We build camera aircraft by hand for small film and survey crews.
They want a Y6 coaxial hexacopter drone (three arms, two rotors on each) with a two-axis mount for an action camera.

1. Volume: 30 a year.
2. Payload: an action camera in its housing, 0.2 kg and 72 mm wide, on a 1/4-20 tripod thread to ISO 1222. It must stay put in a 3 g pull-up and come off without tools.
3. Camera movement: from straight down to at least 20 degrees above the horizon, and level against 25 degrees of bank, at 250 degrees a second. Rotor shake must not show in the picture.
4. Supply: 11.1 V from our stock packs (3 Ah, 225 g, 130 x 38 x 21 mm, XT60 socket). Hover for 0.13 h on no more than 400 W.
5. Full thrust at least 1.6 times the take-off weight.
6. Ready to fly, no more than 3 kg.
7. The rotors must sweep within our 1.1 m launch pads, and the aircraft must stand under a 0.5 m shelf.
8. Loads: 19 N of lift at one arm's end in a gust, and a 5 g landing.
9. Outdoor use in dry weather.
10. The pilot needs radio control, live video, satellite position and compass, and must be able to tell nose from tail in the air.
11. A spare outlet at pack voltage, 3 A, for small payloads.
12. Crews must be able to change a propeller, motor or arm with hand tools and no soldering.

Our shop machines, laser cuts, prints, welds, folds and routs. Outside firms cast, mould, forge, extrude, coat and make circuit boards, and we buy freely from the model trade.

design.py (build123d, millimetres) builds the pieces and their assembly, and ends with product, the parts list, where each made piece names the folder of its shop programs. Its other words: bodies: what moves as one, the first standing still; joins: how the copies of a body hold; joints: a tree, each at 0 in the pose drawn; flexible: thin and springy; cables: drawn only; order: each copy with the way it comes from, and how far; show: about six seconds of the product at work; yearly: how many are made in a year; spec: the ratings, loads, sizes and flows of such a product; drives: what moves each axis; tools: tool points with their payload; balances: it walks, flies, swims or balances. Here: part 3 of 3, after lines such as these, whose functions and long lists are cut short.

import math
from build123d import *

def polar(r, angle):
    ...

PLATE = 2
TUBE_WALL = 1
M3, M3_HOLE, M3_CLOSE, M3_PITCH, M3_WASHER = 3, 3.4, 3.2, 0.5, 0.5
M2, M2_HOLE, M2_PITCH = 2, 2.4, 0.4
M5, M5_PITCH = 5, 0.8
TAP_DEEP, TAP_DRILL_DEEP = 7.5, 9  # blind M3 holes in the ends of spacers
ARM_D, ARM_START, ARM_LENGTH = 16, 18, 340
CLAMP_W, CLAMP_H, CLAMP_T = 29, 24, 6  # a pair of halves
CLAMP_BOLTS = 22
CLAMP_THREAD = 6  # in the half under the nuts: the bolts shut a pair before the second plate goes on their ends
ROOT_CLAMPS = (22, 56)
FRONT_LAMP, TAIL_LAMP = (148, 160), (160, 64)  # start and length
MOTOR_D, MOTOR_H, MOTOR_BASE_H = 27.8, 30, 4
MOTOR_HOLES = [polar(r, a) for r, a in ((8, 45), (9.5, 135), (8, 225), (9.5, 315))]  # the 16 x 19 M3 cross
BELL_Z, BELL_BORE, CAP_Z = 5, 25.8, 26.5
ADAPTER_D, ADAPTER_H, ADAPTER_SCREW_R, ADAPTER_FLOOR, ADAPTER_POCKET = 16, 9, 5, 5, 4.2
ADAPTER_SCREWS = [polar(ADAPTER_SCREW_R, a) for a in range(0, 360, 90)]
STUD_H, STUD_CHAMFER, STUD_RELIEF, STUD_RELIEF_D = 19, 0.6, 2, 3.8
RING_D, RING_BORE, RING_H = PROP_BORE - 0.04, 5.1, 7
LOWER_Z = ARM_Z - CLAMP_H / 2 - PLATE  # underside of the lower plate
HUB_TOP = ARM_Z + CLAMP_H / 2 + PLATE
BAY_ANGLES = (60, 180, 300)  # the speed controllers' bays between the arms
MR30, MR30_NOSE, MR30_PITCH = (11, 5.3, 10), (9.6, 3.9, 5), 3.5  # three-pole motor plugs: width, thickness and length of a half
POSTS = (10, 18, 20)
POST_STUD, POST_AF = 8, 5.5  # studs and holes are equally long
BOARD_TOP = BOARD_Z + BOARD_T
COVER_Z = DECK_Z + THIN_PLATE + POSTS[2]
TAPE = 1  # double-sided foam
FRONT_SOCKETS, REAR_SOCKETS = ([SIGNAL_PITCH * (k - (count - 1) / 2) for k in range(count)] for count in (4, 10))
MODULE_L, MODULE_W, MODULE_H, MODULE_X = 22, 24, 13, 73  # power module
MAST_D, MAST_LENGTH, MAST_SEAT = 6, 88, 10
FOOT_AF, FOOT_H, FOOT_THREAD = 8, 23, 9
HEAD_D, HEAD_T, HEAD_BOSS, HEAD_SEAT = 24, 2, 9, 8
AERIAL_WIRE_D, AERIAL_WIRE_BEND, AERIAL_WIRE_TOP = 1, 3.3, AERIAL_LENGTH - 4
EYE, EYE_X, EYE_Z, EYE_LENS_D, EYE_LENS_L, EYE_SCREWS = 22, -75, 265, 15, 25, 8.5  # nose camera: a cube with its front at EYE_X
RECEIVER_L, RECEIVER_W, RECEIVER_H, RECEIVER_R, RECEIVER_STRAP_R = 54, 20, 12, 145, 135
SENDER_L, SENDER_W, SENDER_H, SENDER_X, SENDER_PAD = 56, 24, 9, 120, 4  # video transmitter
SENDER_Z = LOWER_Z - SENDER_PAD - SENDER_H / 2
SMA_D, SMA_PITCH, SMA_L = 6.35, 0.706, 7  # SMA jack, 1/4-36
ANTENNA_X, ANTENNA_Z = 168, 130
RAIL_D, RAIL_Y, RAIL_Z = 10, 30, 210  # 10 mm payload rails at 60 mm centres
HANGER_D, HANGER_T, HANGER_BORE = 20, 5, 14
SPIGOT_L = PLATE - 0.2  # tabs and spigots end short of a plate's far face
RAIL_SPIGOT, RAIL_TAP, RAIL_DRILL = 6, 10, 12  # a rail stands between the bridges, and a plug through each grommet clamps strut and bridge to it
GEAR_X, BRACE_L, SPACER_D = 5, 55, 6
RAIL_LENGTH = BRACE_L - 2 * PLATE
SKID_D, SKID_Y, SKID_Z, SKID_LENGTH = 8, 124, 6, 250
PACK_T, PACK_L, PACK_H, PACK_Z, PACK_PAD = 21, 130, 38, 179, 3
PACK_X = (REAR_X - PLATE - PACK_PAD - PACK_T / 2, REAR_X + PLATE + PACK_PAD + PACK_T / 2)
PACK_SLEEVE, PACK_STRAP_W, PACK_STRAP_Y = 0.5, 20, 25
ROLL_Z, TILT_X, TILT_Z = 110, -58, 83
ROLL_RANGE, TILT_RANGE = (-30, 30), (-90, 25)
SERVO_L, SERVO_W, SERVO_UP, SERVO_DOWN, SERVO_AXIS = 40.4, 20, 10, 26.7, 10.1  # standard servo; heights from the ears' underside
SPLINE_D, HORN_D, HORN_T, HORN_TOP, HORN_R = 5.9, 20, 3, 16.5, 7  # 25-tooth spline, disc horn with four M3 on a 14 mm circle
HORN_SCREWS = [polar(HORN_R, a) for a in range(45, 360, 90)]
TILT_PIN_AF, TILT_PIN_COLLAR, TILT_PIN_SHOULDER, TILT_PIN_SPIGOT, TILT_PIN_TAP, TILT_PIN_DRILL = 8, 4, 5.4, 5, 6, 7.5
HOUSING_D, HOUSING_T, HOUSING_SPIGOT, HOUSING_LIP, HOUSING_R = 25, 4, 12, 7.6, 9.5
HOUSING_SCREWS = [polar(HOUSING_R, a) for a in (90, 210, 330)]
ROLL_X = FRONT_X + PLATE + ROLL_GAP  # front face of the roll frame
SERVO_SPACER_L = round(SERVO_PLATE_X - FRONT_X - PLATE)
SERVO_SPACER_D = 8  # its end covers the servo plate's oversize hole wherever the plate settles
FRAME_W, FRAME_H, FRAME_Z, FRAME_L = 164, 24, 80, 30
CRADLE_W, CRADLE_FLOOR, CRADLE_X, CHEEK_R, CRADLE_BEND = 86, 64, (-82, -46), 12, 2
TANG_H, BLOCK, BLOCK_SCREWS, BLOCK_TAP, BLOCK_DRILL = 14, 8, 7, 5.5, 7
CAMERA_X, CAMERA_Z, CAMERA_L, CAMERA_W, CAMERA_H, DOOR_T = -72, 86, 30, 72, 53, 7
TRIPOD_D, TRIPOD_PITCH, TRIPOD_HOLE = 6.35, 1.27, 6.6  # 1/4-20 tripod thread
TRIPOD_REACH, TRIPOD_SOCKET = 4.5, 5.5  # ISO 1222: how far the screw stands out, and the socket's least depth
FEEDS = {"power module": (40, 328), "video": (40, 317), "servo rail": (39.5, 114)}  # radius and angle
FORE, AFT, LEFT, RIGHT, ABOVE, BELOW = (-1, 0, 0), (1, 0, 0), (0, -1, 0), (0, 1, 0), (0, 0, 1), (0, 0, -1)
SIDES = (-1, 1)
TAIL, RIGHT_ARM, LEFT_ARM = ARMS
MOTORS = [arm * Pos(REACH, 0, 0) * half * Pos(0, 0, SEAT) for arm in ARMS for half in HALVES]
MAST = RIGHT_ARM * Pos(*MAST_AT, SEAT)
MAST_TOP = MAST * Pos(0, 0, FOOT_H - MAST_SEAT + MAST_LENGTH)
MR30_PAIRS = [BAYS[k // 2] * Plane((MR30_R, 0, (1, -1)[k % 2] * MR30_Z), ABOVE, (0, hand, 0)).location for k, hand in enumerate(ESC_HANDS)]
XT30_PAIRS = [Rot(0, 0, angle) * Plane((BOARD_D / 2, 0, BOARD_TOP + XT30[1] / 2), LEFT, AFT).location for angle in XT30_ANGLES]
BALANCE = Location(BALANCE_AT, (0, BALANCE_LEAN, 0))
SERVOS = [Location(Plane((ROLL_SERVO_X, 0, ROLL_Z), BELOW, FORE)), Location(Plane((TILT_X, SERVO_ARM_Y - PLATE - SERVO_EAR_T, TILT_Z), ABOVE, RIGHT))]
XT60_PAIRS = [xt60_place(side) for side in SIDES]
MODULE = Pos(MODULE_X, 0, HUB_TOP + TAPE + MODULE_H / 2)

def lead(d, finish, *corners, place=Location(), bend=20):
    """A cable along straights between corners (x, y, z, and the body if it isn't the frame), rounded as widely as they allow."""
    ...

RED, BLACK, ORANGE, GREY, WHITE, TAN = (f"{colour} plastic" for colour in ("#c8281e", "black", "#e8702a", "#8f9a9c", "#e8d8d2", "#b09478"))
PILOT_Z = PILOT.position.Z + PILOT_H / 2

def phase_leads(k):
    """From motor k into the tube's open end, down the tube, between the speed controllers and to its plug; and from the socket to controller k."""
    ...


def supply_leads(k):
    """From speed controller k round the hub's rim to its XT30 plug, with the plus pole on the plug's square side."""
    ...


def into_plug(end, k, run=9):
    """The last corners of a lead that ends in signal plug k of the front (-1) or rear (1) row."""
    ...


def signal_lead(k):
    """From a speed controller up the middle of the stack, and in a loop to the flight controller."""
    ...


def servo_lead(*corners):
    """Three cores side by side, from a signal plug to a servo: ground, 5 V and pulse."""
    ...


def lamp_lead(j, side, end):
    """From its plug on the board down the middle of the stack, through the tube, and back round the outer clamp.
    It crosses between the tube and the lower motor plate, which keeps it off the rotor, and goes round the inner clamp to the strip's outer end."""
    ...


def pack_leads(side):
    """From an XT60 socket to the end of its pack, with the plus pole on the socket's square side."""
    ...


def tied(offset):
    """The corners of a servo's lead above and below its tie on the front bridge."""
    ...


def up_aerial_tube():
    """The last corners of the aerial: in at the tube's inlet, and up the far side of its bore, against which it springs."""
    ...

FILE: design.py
def other_leads():
    module, video, rail = (polar(*place) for place in FEEDS.values())
    module_z, mast = MODULE.position.Z, MAST.position
    receiver = [tuple((LEFT_ARM * Pos(r, y, z)).position) for r, y, z in ((RECEIVER_R - 24, 0, 13), (100, 2, 21), (68, 14, 17), (48, 22, 22))]
    roll_lead, tilt_lead = (tuple((servo * Pos(SERVO_AXIS, 0, 4 - SERVO_DOWN)).position) for servo in SERVOS)
    return [
        lead(2.4, WHITE, (*module, BOARD_TOP), (*module, BOARD_TOP + 9), (52, -38, BOARD_TOP + 5), (MODULE_X + 3, -34, module_z - 2), (MODULE_X + 3, -MODULE_W / 2, module_z)),
        lead(1.8, WHITE, (MODULE_X - 5, -7, module_z + MODULE_H / 2), (MODULE_X - 5, -7, 274), (MODULE_X - 9, -20, 284), (50, -16, PILOT_Z), *into_plug(1, 1)),
        lead(2, RED, (*video, BOARD_TOP), (*video, BOARD_TOP + 12), (46, -47, BOARD_TOP + 4), (62, -44, 226), (80, -10, SENDER_Z), (SENDER_X - SENDER_L / 2, -6, SENDER_Z)),
        lead(2, RED, (*rail, BOARD_TOP), (*rail, BOARD_TOP + 16), (46, 34, PILOT_Z - 2), *into_plug(1, 9, 12)),
        lead(2.4, ORANGE, (PACK_X[1], PACK_L / 2 - PACK_SLEEVE, PACK_Z + 10), (PACK_X[1], PACK_L / 2 + 12, PACK_Z + 10), (80, 66, 204), (90, 16, 258),
             *[tuple((BALANCE * Pos(0, 0, z)).position) for z in (-16, 0)]),
        lead(2, BLACK, *into_plug(1, 2)[::-1], (56, -14, PILOT_Z + 12), (84, -14, 292), (104, -22, 268), (92, -24, 226), (80, 4, SENDER_Z), (SENDER_X - SENDER_L / 2, 4, SENDER_Z)),
        lead(1.8, TAN, (EYE_X + 5, -EYE / 2, EYE_Z - 7), (EYE_X + 5, -EYE, EYE_Z - 8), (-56, -26, 270), (-20, -30, 277), (42, -28, PILOT_Z + 3), *into_plug(1, 0)),
        lead(2.4, BLACK, (mast.X + 16, mast.Y - 6, MAST_TOP.position.Z + HEAD_T + TAPE), (mast.X + 14, mast.Y - 5, 336), (mast.X + 4, mast.Y - 2, 322), (mast.X - 2, mast.Y - 10, PILOT_Z + 4),
             (-42, 20, PILOT_Z), *into_plug(-1, 3, 13)),
        lead(2, RED, *receiver, (-46, -28, 282), *into_plug(-1, 2, 20)),
        lead(AERIAL_WIRE_D, ORANGE, *[(x - 1.5, y + 1, z + 1) for x, y, z in receiver], (-52, -28, 286), (-40, 18, COVER_Z + 14), *up_aerial_tube()),
        *servo_lead(*into_plug(-1, 0, 8)[::-1], (-32, -36, 280), (-10, -68, 258), (-8, -66, 214), *tied(2.5), (0, -42, 156), (10, -40, 138), (42, -22, 130), (48, 0, 88),
                    (roll_lead[0], 0, 86), roll_lead),
        *servo_lead(*into_plug(-1, 1, 13)[::-1], (-37, -38, 275), (-15, -70, 256), (-13, -69, 210), *tied(-2.5), (-14, -48, 158), (-4, -72, 154), (-2, -80, 128),  # slack for the roll
                    (-8, -54, 114, "roll frame"), (-32, -64, 104, "roll frame"), (TILT_X, tilt_lead[1], 112, "roll frame"), (*tilt_lead, "roll frame")),
    ]


# Product

def run(name, first, count=1):
    return [f"{name}-{first + k}" for k in range(count)]


def of_motor(k, counts):
    """The copies that belong to motor k, from 0."""
    return [copy for name, count in counts.items() for copy in run(name, k * count + 1, count)]


def put(copies, way=None, travel=30):
    step = {"put": [copies] if isinstance(copies, str) else copies}
    return step | {"from": [round(v, 4) for v in way], "travel": travel} if way else step


def tie_on(copies):
    return {"put": copies, "in_place": "tied"}


def group(name, *steps):
    return {"group": name, "steps": list(steps)}


def made(folder, material, finish, *threads):
    return {"folder": folder, "material": material, "finish": finish} | ({"threads": list(threads)} if threads else {})


def bought(name, material, finish, grams, *threads):
    return {"bought": name, "material": material, "finish": finish, "grams": grams} | ({"threads": list(threads)} if threads else {})


def thread(d, pitch, start, end, male=False):
    return {"male": male, "d": d, "pitch": pitch, "from": list(start), "to": list(end)}


def m3_hole(x, y, z0, z1):
    return thread(M3, M3_PITCH, (x, y, z0), (x, y, z1))


def end_threads(low, high, depth):
    return m3_hole(0, 0, low, low + depth), m3_hole(0, 0, high, high - depth)


def round_spacer(length, finish, d=SPACER_D):
    grams = 0.06 * length * (d / SPACER_D) ** 2
    return bought(f"aluminium round spacer M3 x {length}, threaded, outside {d}", "aluminium 6061", finish, round(grams, 1), m3_hole(0, 0, 0, length))


def carbon_tube(d, length):
    grams = math.pi * (d - TUBE_WALL) * TUBE_WALL * length * 1.55e-3
    return bought(f"carbon fibre tube {d} x {d - 2 * TUBE_WALL}, roll-wrapped 3K, cut to {length}", "carbon fibre and epoxy", CARBON, round(grams, 1))


def nylon_post(length):
    return bought(f"nylon hexagon standoff M3 x {length} + {POST_STUD}, male-female", "PA6", "white plastic", round(0.03 * length, 2),
                  m3_hole(0, 0, 0, POST_STUD), thread(M3, M3_PITCH, (0, 0, length), (0, 0, length + POST_STUD), True))


def screw(size, finish="stainless steel"):
    return {"bought": size, "finish": finish}


LAMINATE, STIFF = "phenolic laminate", "aluminium 7075-T6"
ALLOY, SHEET, ACETAL = "aluminium 6061-T6", "aluminium 5052-H32", "acetal (POM)"
CARBON, ANODISED, DARK, YELLOW, LILAC = "#2b2c2f plastic", "black anodised", "#1c1c1e plastic", "#f2d21f plastic", "#9aa3d6 plastic"
MOTOR = "brushless outrunner motor 2216, 800 KV, 12 A lasting, 17 A for 30 s, sensorless, shaft 4"
ADAPTER = "bolt-on propeller adapter M5, as sold with 2216 motors"
SERVO = "hobby servo standard 55 g, metal gears, potentiometer, 1 N m, with aluminium disc horn"
ACTION_CAMERA = "action camera in its housing, with tripod mount"
TRANSMITTER = "5.8 GHz video transmitter 12 V 2 W, SMA"
ANTENNA = "5.8 GHz mushroom antenna with SMA elbow plug"
PACK = "lithium polymer battery pack 3S 11.1 V 3 Ah 30C with balance lead"
PIGTAIL = "XT60 plug, 60 A, with 12 AWG silicone leads"
OUTLET = "XT60 socket with 18 AWG silicone leads"
ROTOR_NAMES = [f"{arm} {level} rotor" for arm in ("tail", "right", "left") for level in ("upper", "lower")]
STATOR_PARTS = {"Motor base": 1, "Motor stator": 1, "Motor winding": 1, "Motor bearing outer ring": 2}
BELL_PARTS = {"Motor bell": 1, "Motor magnets": 1, "Motor cap": 1, "Motor shaft": 1, "Motor clip": 1, "Motor bearing inner ring": 2}
PROP_PARTS = {"Propeller adapter": 1, "Adapter screw, thread lock": 4, "Centring ring": 1, "Prop washer": 1, "Prop nut": 1}
PROPELLERS = [f"Propeller {hand}-{arm}" for arm in (1, 2, 3) for hand in ("CCW", "CW")]
MOTOR_PLATES = run("Tail motor plate", 1, 2) + run("Front motor plate", 1, 4)
FRONT_PLUGS, REAR_PLUGS = run("Signal plug", 1, len(FRONT_SOCKETS)), run("Signal plug", len(FRONT_SOCKETS) + 1, len(REAR_SOCKETS))
CAMERA_PARTS = [f"Camera {part}-1" for part in ("mount", "housing", "door", "lens", "latch")]


def clamps(name, stations):
    return [f"{name}-{station + 1}" for station in stations]


def drive_group(k):
    out, back = (ABOVE, BELOW) if k % 2 == 0 else (BELOW, ABOVE)
    return group(f"drive {k + 1}", put(MOTOR_PLATES[k]), put(of_motor(k, STATOR_PARTS | BELL_PARTS), out), put(of_motor(k, {"Motor screw, thread lock": 4}), back, 10),
                 put(f"Propeller adapter-{k + 1}", out), put(of_motor(k, {"Adapter screw, thread lock": 4}), out))


def arm_group(j):
    """Built on a flat jig, with a stop for the tube's end. The bolts shut the clamps; the lower drive goes on their ends."""
    ends, sleeve = (2 * j, 2 * j + 1), [put("Tail sleeve-1", AFT, 140)] * (j == 0)
    return group(f"arm {j + 1}", put(f"Arm tube-{j + 1}"), *sleeve, put(clamps("Tapped clamp", ends), BELOW), put(clamps("Tube clamp", ends), ABOVE),
                 put(f"@drive {2 * j + 1}", ABOVE), put(run("End bolt", 4 * j + 1, 4), ABOVE, 40), put(f"@drive {2 * j + 2}", BELOW), put(run("End nut", 4 * j + 1, 4), BELOW, 10))


def root_steps(j):
    """Each arm is bolted to the lower plate before the next comes; a flat jig carries the plate and the motor plates, and so sets the rotor axes upright."""
    roots = (6 + 2 * j, 7 + 2 * j)
    return put(clamps("Tube clamp", roots), ABOVE), put(f"@arm {j + 1}", ABOVE), put(clamps("Tapped clamp", roots), ABOVE), put(run("Root bolt", 4 * j + 1, 4), BELOW, 40)


def controller_steps(first, way):
    pads, units, ties, sockets = ([f"{name}-{k}" for k in range(first, 7, 2)] for name in ("Controller thermal pad", "Speed controller", "Controller cable tie", "Motor socket"))
    return put(pads, way), put(units, way), tie_on(ties), put(sockets, way)


def bearing_group(k, way):
    return group(f"pivot bearing {k}", put(f"Bearing housing-{k}"), put([f"Pivot bearing outer ring-{k}", f"Pivot bearing inner ring-{k}"], way, 10))


def servo_parts(k):
    return [*[f"Servo {part}-{k}" for part in ("case", "output", "horn")], *run("Servo case screw", 4 * k - 3, 4)]


def servo_group(name, plate, k, back, front):
    first = 4 * k - 3
    return group(name, put(plate), put(servo_parts(k), back), put(run("Servo washer", first, 4), back), put(run("Servo bolt", first, 4), back), put(run("Servo nut", first, 4), front, 10))


def way_out(pair):
    return tuple(pair.z_axis.direction)


def motor_plug_step(k):
    """The plug comes down the tube with its leads, and is pushed home from the bay's mouth."""
    moves = (MR30_PAIRS[k].z_axis.direction * (MR30[2] + 1), (*polar(30, BAY_ANGLES[k // 2]), 0))
    return {"put": [f"Motor plug-{k + 1}"], "path": [[round(v, 3) for v in move] for move in moves]}


def propeller_steps(first, way):
    return [put(copies[first::2], way) for copies in (run("Centring ring", 1, 6), PROPELLERS, run("Prop washer", 1, 6), run("Prop nut", 1, 6))]


product = {
    "name": "Y6 coaxial hexacopter camera drone",
    "yearly": 30,
    "pieces": {
        "Lower hub plate": made("lower_hub_plate", STIFF, ANODISED),
        "Upper hub plate": made("upper_hub_plate", STIFF, ANODISED),
        "Tube clamp": made("tube_clamp", ALLOY, ANODISED),
        "Tapped clamp": made("tapped_clamp", ALLOY, ANODISED, *[m3_hole(0, side * CLAMP_BOLTS / 2, CLAMP_H / 2, CLAMP_H / 2 - CLAMP_THREAD) for side in SIDES]),
        "Tail motor plate": made("motor_plate", ALLOY, "red anodised"),
        "Front motor plate": made("motor_plate", ALLOY, "aluminium"),
        "Centring ring": made("centring_ring", ACETAL, DARK),
        "Distribution board": made("distribution_board", "FR4", "black plastic"),
        "Deck plate": made("deck_plate", LAMINATE, CARBON),
        "Foam pad": made("deck_pad", "foam", DARK),
        "Transmitter foam pad": made("sender_pad", "foam", DARK),
        "Mast foot": made("mast_foot", ALLOY, ANODISED, m3_hole(0, 0, 0, FOOT_THREAD)),
        "Mast head": made("mast_head", ALLOY, ANODISED),
        "Aerial socket": made("aerial_socket", "PA6", "white plastic", m3_hole(0, 0, 0, POST_STUD)),
        "Aerial tube": made("aerial_tube", "PA6", "white plastic"),
        "Nose bracket": made("nose_bracket", SHEET, ANODISED),
        "Transmitter plate": made("sender_plate", LAMINATE, CARBON),
        "Rail hanger": made("rail_hanger", ALLOY, ANODISED, m3_hole(0, 0, LOWER_Z - RAIL_Z, HANGER_BORE / 2)),
        "Payload rail": made("rail", ALLOY, ANODISED, *end_threads(-SPIGOT_L, RAIL_LENGTH + SPIGOT_L, RAIL_TAP)),
        "Rail plug": made("rail_plug", ALLOY, ANODISED),
        "Bridge stay": made("stay", ALLOY, ANODISED, *end_threads(0, RAIL_LENGTH, TAP_DEEP)),
        "Front bridge": made("front_bridge", STIFF, ANODISED),
        "Rear bridge": made("rear_bridge", STIFF, ANODISED),
        "Pack plate": made("pack_plate", LAMINATE, CARBON),
        "Landing strut": made("leg", STIFF, ANODISED),
        "Servo plate": made("servo_plate", LAMINATE, CARBON),
        "Bearing housing": made("bearing_housing", ALLOY, ANODISED, *[m3_hole(x, y, PLATE, PLATE + HOUSING_T) for x, y in HOUSING_SCREWS]),
        "Pivot pin": made("pivot_pin", "stainless steel 303", "stainless steel"),
        "Tilt pin": made("tilt_pin", "stainless steel 303", "stainless steel", m3_hole(0, 0, -SPIGOT_L, TILT_PIN_TAP - SPIGOT_L)),
        "Front roll plate": made("front_roll_plate", STIFF, ANODISED),
        "Rear roll plate": made("rear_roll_plate", LAMINATE, CARBON),
        "Corner block": made("corner_block", ALLOY, ANODISED,
                             *[thread(M3, M3_PITCH, (end * FRAME_L / 2, 0, 0), (end * (FRAME_L / 2 - BLOCK_TAP), 0, 0)) for end in SIDES],
                             *[thread(M3, M3_PITCH, (end * BLOCK_SCREWS / 2, -BLOCK / 2, 0), (end * BLOCK_SCREWS / 2, BLOCK / 2, 0)) for end in SIDES]),
        "Servo side plate": made("servo_arm", STIFF, ANODISED),
        "Bearing side plate": made("idle_arm", STIFF, ANODISED),
        "Camera cradle": made("cradle", SHEET, ANODISED),

        "Arm tube": carbon_tube(ARM_D, ARM_LENGTH),
        "Skid": carbon_tube(SKID_D, SKID_LENGTH),
        "Mast": carbon_tube(MAST_D, MAST_LENGTH),
        "Strut brace": round_spacer(BRACE_L, "aluminium"),
        "Frame spacer": round_spacer(FRAME_L, "aluminium"),
        "Servo spacer": round_spacer(SERVO_SPACER_L, ANODISED, SERVO_SPACER_D),

        "Motor base": bought(MOTOR, "aluminium 6061", "grey anodised", 6.5, *[m3_hole(x, y, 0, MOTOR_BASE_H) for x, y in MOTOR_HOLES]),
        "Motor stator": bought(MOTOR, "silicon steel", "steel", 17.5),
        "Motor winding": bought(MOTOR, "copper", "copper", 12),
        "Motor bearing outer ring": bought(MOTOR, "bearing steel", "steel", 0.7),
        "Motor bearing inner ring": bought(MOTOR, "bearing steel", "steel", 0.3),
        "Motor bell": bought(MOTOR, "steel", "black paint", 13),
        "Motor magnets": bought(MOTOR, "neodymium", "nickel", 12.5),
        "Motor cap": bought(MOTOR, "aluminium 6061", ANODISED, 4.2, *[thread(M2, M2_PITCH, (x, y, MOTOR_H), (x, y, CAP_Z)) for x, y in ADAPTER_SCREWS]),
        "Motor shaft": bought(MOTOR, "hardened steel", "steel", 3.2),
        "Motor clip": bought(MOTOR, "spring steel", "blackened steel", 0.1),
        "Propeller adapter": bought(ADAPTER, "aluminium 7075", ANODISED, 5.1, thread(M5, M5_PITCH, (0, 0, ADAPTER_H + RING_H), (0, 0, ADAPTER_H + STUD_H), True)),
        "Prop washer": bought("propeller washer M5, aluminium, 13 x 2.5", "aluminium 6061", ANODISED, 0.7),
        "Propeller CCW": bought("two-blade propeller 11 x 5 inch, CCW, bore 8", "PA6-GF30", "#2a313c plastic", 14),
        "Propeller CW": bought("two-blade propeller 11 x 5 inch, CW, bore 8", "PA6-GF30", "#2a313c plastic", 14),
        "Speed controller": bought("multirotor brushless speed controller 25 A, 2S to 4S, without low-voltage cut-off, heat spreader under a heat-shrink sleeve", "FR4", DARK, 15),
        "Controller thermal pad": bought("self-adhesive thermal pad 18 x 32 x 1, 3 W/mK, insulating", "silicone", "grey rubber", 1.4),
        "Motor plug": bought("MR30 plug, three poles, 15 A lasting, 30 A for a minute", "PA6", "black plastic", 1),
        "Motor socket": bought("MR30 socket, three poles, 15 A lasting, 30 A for a minute", "PA6", "black plastic", 1),
        "Supply plug": bought("XT30 plug, 15 A lasting, 30 A for a minute", "PA6", "black plastic", 0.8),
        "Supply socket": bought("XT30PW socket for boards, 15 A lasting, 30 A for a minute", "PA6", "black plastic", 1),
        "Flight controller": bought("flight controller with gyros, accelerometers, barometer, on-screen display, battery input, buzzer and low-battery landing, 5 V 1.5 W", "ABS", "#aab2b8 plastic", 27),
        "Signal plug": bought("three-pin servo plug, JR pattern, 2.54 pitch, 3 A", "PA6", "black plastic", 0.4),
        "Power module": bought("power module, 3S to 5 V 2 A, with pack voltage signal", "FR4", LILAC, 12),
        **{f"Outlet {pole} lead": bought(OUTLET, "copper wire in silicone", colour, 1) for pole, colour in (("plus", RED), ("minus", BLACK))},
        "Outlet socket": bought(OUTLET, "PA6", YELLOW, 3.5),
        "GPS receiver": bought("GPS receiver and compass, 46 mm, 5 V", "ABS", "white plastic", 21),
        "Radio receiver": bought("2.4 GHz radio receiver, 8 channels, in heat-shrink sleeve, 5 V", "FR4", LILAC, 15),
        "Nose camera": bought("FPV video camera 22 mm, 5 V", "ABS", DARK, 20, *[thread(M2, M2_PITCH, (0, side * EYE_SCREWS, EYE_SCREWS), (5.5, side * EYE_SCREWS, EYE_SCREWS)) for side in SIDES]),
        "Video transmitter": bought(TRANSMITTER, "FR4", "#2f5f78 plastic", 18),
        "Transmitter jack": bought(TRANSMITTER, "brass", "gold", 2, thread(SMA_D, SMA_PITCH, (0, 0, 2), (0, 0, SMA_L), True)),
        "Antenna plug": bought(ANTENNA, "brass", "gold", 5, thread(SMA_D, SMA_PITCH, (SENDER_X + SENDER_L / 2 + 2 - ANTENNA_X, 0, 0), (SENDER_X + SENDER_L / 2 + SMA_L - ANTENNA_X, 0, 0))),
        "Antenna stem": bought(ANTENNA, "copper", "#b9bcbd plastic", 2),
        "Antenna dome": bought(ANTENNA, "ABS", "#3a424c plastic", 5),
        "Front LED strip": bought("self-adhesive LED strip 12 V 0.8 W, 160 long", "PET", "#3a3a3a plastic", 2) | {"flexible": True},
        "Tail LED strip": bought("self-adhesive LED strip 12 V 0.3 W, red, 64 long", "PET", "#5a2a2a plastic", 0.8) | {"flexible": True},
        "Battery cells": bought(PACK, "lithium polymer", "#3c4040 plastic", 220),
        "Balance plug": bought("JST XH balance plug, four ways, on a pack's lead", "PA6", "white plastic", 0.4),  # the grey pack's is tucked under its strap
        "Grey battery sleeve": bought(PACK, "PVC", "#66788c plastic", 5),
        "Yellow battery sleeve": bought(PACK, "PVC", YELLOW, 5),
        "XT60 socket": bought("XT60 socket, 60 A", "PA6", YELLOW, 3.5),
        "XT60 plug": bought(PIGTAIL, "PA6", YELLOW, 3.5),
        **{f"{side} {pole} lead": bought(PIGTAIL, "copper wire in silicone", colour, 4) for side in ("Left", "Right") for pole, colour in (("plus", RED), ("minus", BLACK))},
        "Servo case": bought(SERVO, "PA6-GF30", DARK, 52),
        "Servo case screw": bought(SERVO, "steel", "zinc steel", 0.06),
        "Servo output": bought(SERVO, "brass", "brass", 2),
        "Servo horn": bought(SERVO, "aluminium 6061", ANODISED, 2.5, *[m3_hole(x, y, HORN_TOP, HORN_TOP - HORN_T) for x, y in HORN_SCREWS]),
        "Camera housing": bought(ACTION_CAMERA, "PC", "#a9b3bf plastic", 130),
        "Camera door": bought(ACTION_CAMERA, "PC", "#8d9496 plastic", 20),
        "Camera lens": bought(ACTION_CAMERA, "PC", DARK, 8),
        "Camera latch": bought(ACTION_CAMERA, "PC", "#30363f plastic", 4),
        "Camera mount": bought(ACTION_CAMERA, "PC", DARK, 14, thread(TRIPOD_D, TRIPOD_PITCH, (0, 0, 0), (0, 0, TRIPOD_SOCKET))),
        "Camera screw": bought("knurled tripod screw 1/4-20 x 6.5", "aluminium 7075", ANODISED, 4,
                               thread(TRIPOD_D, TRIPOD_PITCH, (0, 0, 0), (0, 0, -PLATE - TRIPOD_REACH), True)),
        "Tail sleeve": bought("heat-shrink sleeve 19 / 9.5", "polyolefin", "#ff5a14 plastic", 3) | {"flexible": True},
        "Arm cable tie": bought("cable tie 2.5 x 100, nylon, UV-stabilised", "PA6", "black plastic", 0.3) | {"flexible": True},
        "Lead cable tie": bought("cable tie 2.5 x 60, nylon, UV-stabilised", "PA6", "black plastic", 0.2) | {"flexible": True},
        "Controller cable tie": bought("cable tie 2.5 x 100, nylon, UV-stabilised, 80 N", "PA6", "black plastic", 0.3) | {"flexible": True},
        "Receiver strap": bought("hook-and-loop strap 14 x 120", "fabric", "#aeb9d8 plastic", 1.5) | {"flexible": True},
        "Transmitter strap": bought("hook-and-loop strap 14 x 140", "fabric", "#8593b8 plastic", 1.5) | {"flexible": True},
        "Battery strap": bought("hook-and-loop battery strap 20 x 250", "fabric", DARK, 4) | {"flexible": True},
        "Camera strap": bought("hook-and-loop strap, double-sided, cut to 8 x 300", "fabric", DARK, 2) | {"flexible": True},
        "Pack tape": bought("self-adhesive hook-and-loop tape, 30 x 120", "fabric", DARK, 2),
        "Rail grommet": bought("silicone damper grommet 10 x 14, for a 5 mm wall", "silicone", "#2f62b5 plastic", 1.4),
        "Skid cap": bought("rubber end cap for 8 mm tube", "rubber EPDM", "black rubber", 1.2),
        "Board post": nylon_post(POSTS[0]),
        "Deck post": nylon_post(POSTS[1]),
        "Aerial post": nylon_post(POSTS[2]),
        "Cover post": bought(f"nylon hexagon standoff M3 x {POSTS[2]}, female-female", "PA6", "white plastic", 0.5, m3_hole(0, 0, 0, POST_STUD), m3_hole(0, 0, POSTS[2], POSTS[2] - POST_STUD)),
        "Pivot bearing outer ring": {"bought": "BEARING 684"},
        "Pivot bearing inner ring": {"bought": "BEARING 684"},
        **{name: screw("ISO4762 M3x35") for name in ("End bolt", "Root bolt")},
        "Transmitter bolt, thread lock": screw("ISO4762 M3x30"),
        **{name: screw("ISO10511 M3") for name in ("End nut", "Root nut", "Bracket nut", "Strut nut", "Servo nut")},
        **{f"{name} screw, thread lock": screw("ISO7380 M3x6") for name in ("Motor", "Hanger", "Housing", "Horn", "Frame", "Tilt pin")},
        **{f"{name} screw, thread lock": screw("ISO7380 M3x8") for name in ("Brace", "Spacer", "Pivot", "Block", "Stay", "Mast")},
        "Rail screw, thread lock": screw("ISO7380 M3x20"),
        **{name: screw("ISO7380 M3x10") for name in ("Strut bolt", "Servo bolt")},
        **{f"{name} screw": screw("ISO7380 M3x8") for name in ("Post", "Cover", "Bracket")},
        "Adapter screw, thread lock": screw("ISO4762 M2x8", "blackened steel"),
        **{name: screw("ISO7089 M3") for name in ("Servo washer", "Tilt pin washer")},
        "Spacer washer": bought("large or penny washer ISO7093 M3, 9 x 0.8", "stainless steel", "stainless steel", 0.35),
        "Tilt pin clip": bought("E-clip DIN6799 3.2", "spring steel", "blackened steel", 0.1),
        "Nose camera screw": screw("ISO4762 M2x6"),
        "Prop nut": screw("ISO7040 M5", "blackened steel"),
    },
    "bodies": {
        "frame": [],
        **{name: of_motor(k, BELL_PARTS | PROP_PARTS) + [PROPELLERS[k]] for k, name in enumerate(ROTOR_NAMES)},
        "roll frame": ["Front roll plate-1", "Rear roll plate-1", "Servo side plate-1", "Bearing side plate-1", *run("Frame spacer", 1, 2), *run("Corner block", 1, 2),
                       *run("Frame screw, thread lock", 1, 8), *run("Block screw, thread lock", 1, 4), "Servo output-1", "Servo horn-1", "Pivot pin-1", "Pivot bearing inner ring-1",
                       *run("Pivot screw, thread lock", 1, 4), "Servo case-2", *run("Servo case screw", 5, 4), *run("Servo washer", 5, 4), *run("Servo bolt", 5, 4), *run("Servo nut", 5, 4),
                       "Bearing housing-2", "Pivot bearing outer ring-2", *run("Housing screw, thread lock", 4, 3)],
        "cradle": ["Camera cradle-1", "Servo output-2", "Servo horn-2", *run("Horn screw, thread lock", 1, 4), "Tilt pin-1", "Pivot bearing inner ring-2",
                   "Tilt pin washer-1", "Tilt pin screw, thread lock-1", "Tilt pin clip-1", "Camera screw-1", "Camera strap-1", *CAMERA_PARTS],
    },
    "joins": [
        *[[clamp, f"Arm tube-{j}", "clamp"] for j, clamp in enumerate(clamps("Tapped clamp", (7, 9, 11)), 1)],
        ["Tail sleeve-1", "Arm tube-1", "press"],  # slid on loose, and shrunk by hot air once the lamp's lead lies under it
        # LED strips, pads and tapes stick by their own adhesive, cable ties lock by a ratchet and straps by hook and loop
        ["Tail LED strip-1", "Arm tube-1", "glue"],
        *[[f"Front LED strip-{j}", f"Arm tube-{j + 1}", "glue"] for j in (1, 2)],
        *[[f"Arm cable tie-{k + 1}", f"Arm tube-{j}", "tie"] for k, j in enumerate((1, 2, 2, 2, 3, 3, 3))],
        *[[f"Controller {part}-{k + 1}", other, how] for k in range(6) for part, how in (("thermal pad", "glue"), ("cable tie", "tie"))
          for other in (f"Speed controller-{k + 1}", ("Upper hub plate-1", "Lower hub plate-1")[k % 2])],
        *[[f"Motor socket-{k + 1}", ("Upper hub plate-1", "Lower hub plate-1")[k % 2], "glue"] for k in range(6)],
        *[[f"Foam pad-{k}", other, "glue"] for k, pair in enumerate([("Deck plate-1", "Flight controller-1")] * 2 + [("Upper hub plate-1", "Power module-1"), ("Mast head-1", "GPS receiver-1")], 1)
          for other in pair],
        ["Mast-1", "Mast foot-1", "glue"], ["Mast-1", "Mast head-1", "glue"], ["Aerial tube-1", "Aerial socket-1", "glue"],
        ["Receiver strap-1", "Radio receiver-1", "tie"], ["Receiver strap-1", "Arm tube-3", "tie"],
        ["Transmitter foam pad-1", "Transmitter plate-1", "glue"], ["Transmitter foam pad-1", "Video transmitter-1", "glue"],
        ["Transmitter strap-1", "Transmitter plate-1", "tie"], ["Transmitter strap-1", "Video transmitter-1", "tie"],
        *[[f"Rail grommet-{k + 1}", f"Rail plug-{k + 1}", "press"] for k in range(4)],  # grommets and caps grip by their stretch and come off by hand
        *[[f"Landing strut-{k + 1}", f"Skid-{k % 2 + 1}", "glue"] for k in range(4)],
        *[[f"Skid cap-{k + 1}", f"Skid-{k % 2 + 1}", "press"] for k in range(4)],
        ["Pack plate-1", "Rear bridge-1", "glue"], ["Pack tape-1", "Rear bridge-1", "glue"], ["Pack tape-2", "Pack plate-1", "glue"],
        *[[strap, other, "tie"] for strap in run("Battery strap", 1, 2) for other in ("Grey battery sleeve-1", "Yellow battery sleeve-1", "Rear bridge-1")],
        *[[f"{side} {pole} lead-1", "Distribution board-1", "solder"] for side in ("Left", "Right", "Outlet") for pole in ("plus", "minus")],
        *[[socket, "Distribution board-1", "solder"] for socket in run("Supply socket", 1, 6)],
        *[[f"XT60 socket-{k}", f"XT60 plug-{k}", "press"] for k in (1, 2)],  # all plugs hold by sprung contacts and are pulled by hand
        *[[plug, "Flight controller-1", "press"] for plug in FRONT_PLUGS + REAR_PLUGS],
        *[[f"{kind} socket-{k}", f"{kind} plug-{k}", "press"] for kind in ("Motor", "Supply") for k in range(1, 7)],
        *[[f"Pivot bearing outer ring-{k}", f"Bearing housing-{k}", "glue"] for k in (1, 2)],  # retaining compound
        ["Lead cable tie-1", "Front bridge-1", "tie"],
        ["Camera strap-1", "Camera cradle-1", "tie"],  # its loop takes in the whole camera, which the screw holds and the strap only catches
    ],
    "joints": [
        *[{"name": name, "type": "hinge", "on": "frame", "moves": name, "at": list(MOTORS[k].position), "axis": list(ABOVE)} for k, name in enumerate(ROTOR_NAMES)],
        # The camera's ranges are the end points set in the flight controller, inside the servos' own stops.
        {"name": "camera roll", "type": "hinge", "on": "frame", "moves": "roll frame", "at": [ROLL_X, 0, ROLL_Z], "axis": list(AFT), "range": list(ROLL_RANGE)},
        {"name": "camera tilt", "type": "hinge", "on": "roll frame", "moves": "cradle", "at": [TILT_X, 0, TILT_Z], "axis": list(RIGHT), "range": list(TILT_RANGE)},
    ],
    "drives": [
        # 0.012 N m an ampere. At full throttle an 11 x 5 propeller takes 0.16 N m and 14 A at 6,800 rpm, and on fresh packs 0.18 N m and 16 A at 7,200 rpm; in the hover 0.09 N m and 8 A.
        *[{"joint": name, "by": [f"Motor stator-{k + 1}", f"Motor magnets-{k + 1}"], "rated": 0.13, "peak": 0.19, "speed": 43200} for k, name in enumerate(ROTOR_NAMES)],
        *[{"joint": name, "by": [f"Servo case-{k}", f"Servo output-{k}"], "rated": 0.3, "peak": 0.8, "speed": 300} for k, name in ((1, "camera roll"), (2, "camera tilt"))],
    ],
    "tools": [{"on": "Camera cradle-1", "at": [CAMERA_X, 0, CRADLE_FLOOR + PLATE], "payload_kg": 0.2}],
    "balances": True,
    # Supply rails
    #   11.1 V, 35 A in the hover, 85 A at full throttle, 100 A for seconds when fresh: two packs in parallel, each by its XT60 pair and 12 AWG leads to the distribution board.
    #     On every XT60 and XT30 the minus pole lies at the cut corners, as on stock packs and chargers.
    #     Board to six speed controllers by XT30 pairs and 18 AWG leads; each controller to its motor by a keyed MR30 pair and three phase leads: 8 A in the hover, 14 to 16 A in bursts.
    #     Nothing cuts the motors' supply in flight: it has no fuse and the controllers no cut-off. The flight controller reads the packs' voltage from the power module,
    #     warns by buzzer and display at 3.5 V a cell, and lands at 3.3 V.
    #     Board, by a fuse each, to the power module, the video transmitter, the three LED strips and the payload outlet (3 A), each by a twin lead.
    #   5 V, 2 A: power module to the flight controller, which feeds GPS receiver, radio receiver and nose camera in their signal leads.
    #   5 V, 3 A: the board's converter to the flight controller's servo rail, and from there by three-core leads to both servos.
    # Signals: a pulse and ground lead from the flight controller to each speed controller; pack voltage in the power module's lead; video from the nose camera through the display to the transmitter.
    # The packs' balance leads serve the charger, and stay free in flight.
    # The action camera runs on its own cell. There are no brakes or encoders. The radio disarms the motors, and the XT60 plugs cut the supply.
    "cables": [
        *[cable for k in range(6) for cable in phase_leads(k) + supply_leads(k)],
        *[signal_lead(k) for k in range(6)],
        lamp_lead(0, -1, sum(TAIL_LAMP)), lamp_lead(1, -1, sum(FRONT_LAMP)), lamp_lead(2, 1, sum(FRONT_LAMP)),
        *pack_leads(-1), *pack_leads(1), *other_leads(),
    ],
    "order": [
        *[drive_group(k) for k in range(6)],
        *[arm_group(j) for j in range(3)],
        group("hangers", put(run("Rail hanger", 1, 4)), put(run("Rail grommet", 1, 4), AFT, 12)),
        group("upper plate", put("Upper hub plate-1"), put(run("Post screw", 1, 4), BELOW), put(run("Board post", 1, 4), ABOVE), put("Mast foot-1", ABOVE), put("Mast screw, thread lock-1", BELOW),
              put("Nose bracket-1", ABOVE), put(run("Bracket screw", 1, 2), ABOVE), put(run("Bracket nut", 1, 2), BELOW), put("Nose camera-1", AFT, 28), put(run("Nose camera screw", 1, 2), FORE),
              *controller_steps(1, BELOW)),
        group("board", put("Distribution board-1"), put(run("Supply socket", 1, 6), ABOVE), put(["Outlet socket-1", "Outlet plus lead-1", "Outlet minus lead-1"], ABOVE, 60),
              *[put([f"XT60 plug-{k}", f"{side} plus lead-1", f"{side} minus lead-1"], ABOVE, 60) for k, side in ((1, "Left"), (2, "Right"))]),
        bearing_group(1, FORE),
        bearing_group(2, RIGHT),
        servo_group("roll servo", "Servo plate-1", 1, AFT, FORE),
        servo_group("tilt servo", "Servo side plate-1", 2, LEFT, RIGHT),
        group("bearing side", put("Bearing side plate-1"), put("@pivot bearing 2", RIGHT), put(run("Housing screw, thread lock", 4, 3), LEFT)),
        group("cradle", put("Camera cradle-1"), put("Tilt pin-1", RIGHT), put("Tilt pin washer-1", LEFT, 10), put("Tilt pin screw, thread lock-1", LEFT, 10)),
        group("tilt axis", put("@tilt servo"), put("@cradle", RIGHT), put(run("Horn screw, thread lock", 1, 4), RIGHT, 10), put("@bearing side", RIGHT), put("Tilt pin clip-1", AFT, 10)),
        group("camera mount", put("Front roll plate-1"), put("Pivot pin-1", AFT), put("@roll servo", AFT), put(run("Pivot screw, thread lock", 1, 4), FORE),
              put(run("Corner block", 1, 2) + run("Frame spacer", 1, 2), AFT), put(run("Frame screw, thread lock", 1, 4), FORE), put("Rear roll plate-1", AFT), put(run("Frame screw, thread lock", 5, 4), AFT),
              put("@tilt axis", FORE, 50), put(run("Block screw, thread lock", 1, 2), LEFT, 10), put(run("Block screw, thread lock", 3, 2), RIGHT, 10)),
        group("rear struts", put("Rear bridge-1"), put(run("Landing strut", 3, 2), AFT), put(run("Strut bolt", 5, 4), AFT), put(run("Strut nut", 5, 4), FORE),
              put("Pack plate-1", AFT), put("Pack tape-1", FORE), put("Pack tape-2", AFT)),
        group("landing gear", put("Front bridge-1"), put("@pivot bearing 1", FORE), put(run("Housing screw, thread lock", 1, 3), AFT),
              put(run("Servo spacer", 1, 4) + run("Bridge stay", 1, 2), AFT), put(run("Spacer screw, thread lock", 1, 4) + run("Stay screw, thread lock", 1, 2), FORE),
              {"put": ["@camera mount"], "path": [[10, 0, 0], [0, 0, -100]]}, put(run("Spacer washer", 1, 4), AFT), put(run("Spacer screw, thread lock", 5, 4), AFT),
              put(run("Landing strut", 1, 2), FORE, 10), put(run("Strut bolt", 1, 4), FORE), put(run("Strut nut", 1, 4), AFT),
              put(run("Strut brace", 1, 4) + run("Payload rail", 1, 2), AFT), put(run("Brace screw, thread lock", 1, 4), FORE),
              put("@rear struts", AFT), put(run("Brace screw, thread lock", 5, 4) + run("Stay screw, thread lock", 3, 2), AFT),
              put(run("Skid", 1, 2), AFT, 170), put(run("Skid cap", 1, 2), FORE), put(run("Skid cap", 3, 2), AFT)),
        put("Lower hub plate-1"), put("@hangers", BELOW), put(run("Hanger screw, thread lock", 1, 4), ABOVE), *controller_steps(2, ABOVE),
        *[step for j in range(3) for step in root_steps(j)], put("@upper plate", ABOVE), put(run("Root nut", 1, 12), ABOVE, 10),
        *[motor_plug_step(k) for k in range(6)],
        put(clamps("Tapped clamp", (12, 13)), ABOVE), put(clamps("Tube clamp", (12, 13)), BELOW), put("Transmitter plate-1", BELOW),
        put(run("Transmitter bolt, thread lock", 1, 4), BELOW, 40), put(run("Root nut", 13, 4), ABOVE),
        put("Transmitter foam pad-1", BELOW), put(["Video transmitter-1", "Transmitter jack-1"], BELOW), tie_on(["Transmitter strap-1"]), put([f"Antenna {part}-1" for part in ("plug", "stem", "dome")], AFT),
        put(["Tail LED strip-1", *run("Front LED strip", 1, 2)], BELOW), tie_on(run("Arm cable tie", 1, 7)), put("Radio receiver-1", ABOVE), tie_on(["Receiver strap-1"]),
        put("Foam pad-3", ABOVE), put("Power module-1", ABOVE), put("@board", ABOVE, 60), *[put(f"Supply plug-{k + 1}", way_out(pair), 12) for k, pair in enumerate(XT30_PAIRS)],
        put(run("Deck post", 1, 4), ABOVE), put("Deck plate-1", ABOVE), put(["Aerial post-1", *run("Cover post", 1, 3)], ABOVE), put(run("Foam pad", 1, 2), ABOVE),
        put("Flight controller-1", ABOVE), put(FRONT_PLUGS, FORE, 20), put(REAR_PLUGS, AFT, 20), put("Deck plate-2", ABOVE), put([*run("Cover screw", 1, 3), "Aerial socket-1"], ABOVE),
        put(["Mast-1", "Aerial tube-1"], ABOVE), put("Mast head-1", ABOVE), put("Foam pad-4", ABOVE), put("GPS receiver-1", ABOVE),
        put("@landing gear", BELOW, 60), *[put(run(name, first, 2), way, 20) for name in ("Rail plug", "Rail screw, thread lock") for first, way in ((1, FORE), (3, AFT))], tie_on(["Lead cable tie-1"]),
        {"put": ["Battery cells-1", "Grey battery sleeve-1"], "path": [[-PACK_PAD, 0, 0], [0, -140, 0]]}, put(["Battery cells-2", "Yellow battery sleeve-1"], AFT, 25), put("Balance plug-1", ABOVE),
        tie_on(run("Battery strap", 1, 2)),
        *[{"put": [f"XT60 socket-{k}"], "path": [[round(-9 * v, 3) for v in way_out(pair)], [0, 60 * side, 0]]} for k, side, pair in zip((1, 2), SIDES, XT60_PAIRS)],
        put(CAMERA_PARTS, FORE, 60), put("Camera screw-1", BELOW, 12), tie_on(["Camera strap-1"]),
        *propeller_steps(0, ABOVE), *propeller_steps(1, BELOW),
    ],
    "show": [
        {"move": {name: step * 900 * (1, -1)[k % 2] for k, name in enumerate(ROTOR_NAMES)} | {"camera roll": roll, "camera tilt": tilt}, "seconds": 1.5, "steady": True}
        for step, (roll, tilt) in enumerate(((0, -80), (25, -30), (-25, 15), (0, 0)), 1)
    ],
    # Loads: a coaxial pair at full throttle in a gust (all arms are alike), the camera at 3 g, a landing at 5 g.
    # Outdoors means dry weather: motors and boards are open
    "spec": {"grams": 2300, "volts": 11.1, "watts": 400, "run_hours": 0.13, "use": "outdoor",
             "loads": [{"on": MOTOR_PLATES[0], "newtons": 19, "way": list(ABOVE), "at": list(MOTORS[0].position)},
                       {"on": "Camera cradle-1", "newtons": 6, "way": list(BELOW), "at": [CAMERA_X, 0, CRADLE_FLOOR + PLATE]},
                       {"on": "Upper hub plate-1", "newtons": 125, "way": list(BELOW), "at": [ROOT_CLAMPS[0], 0, HUB_TOP]}]},
}
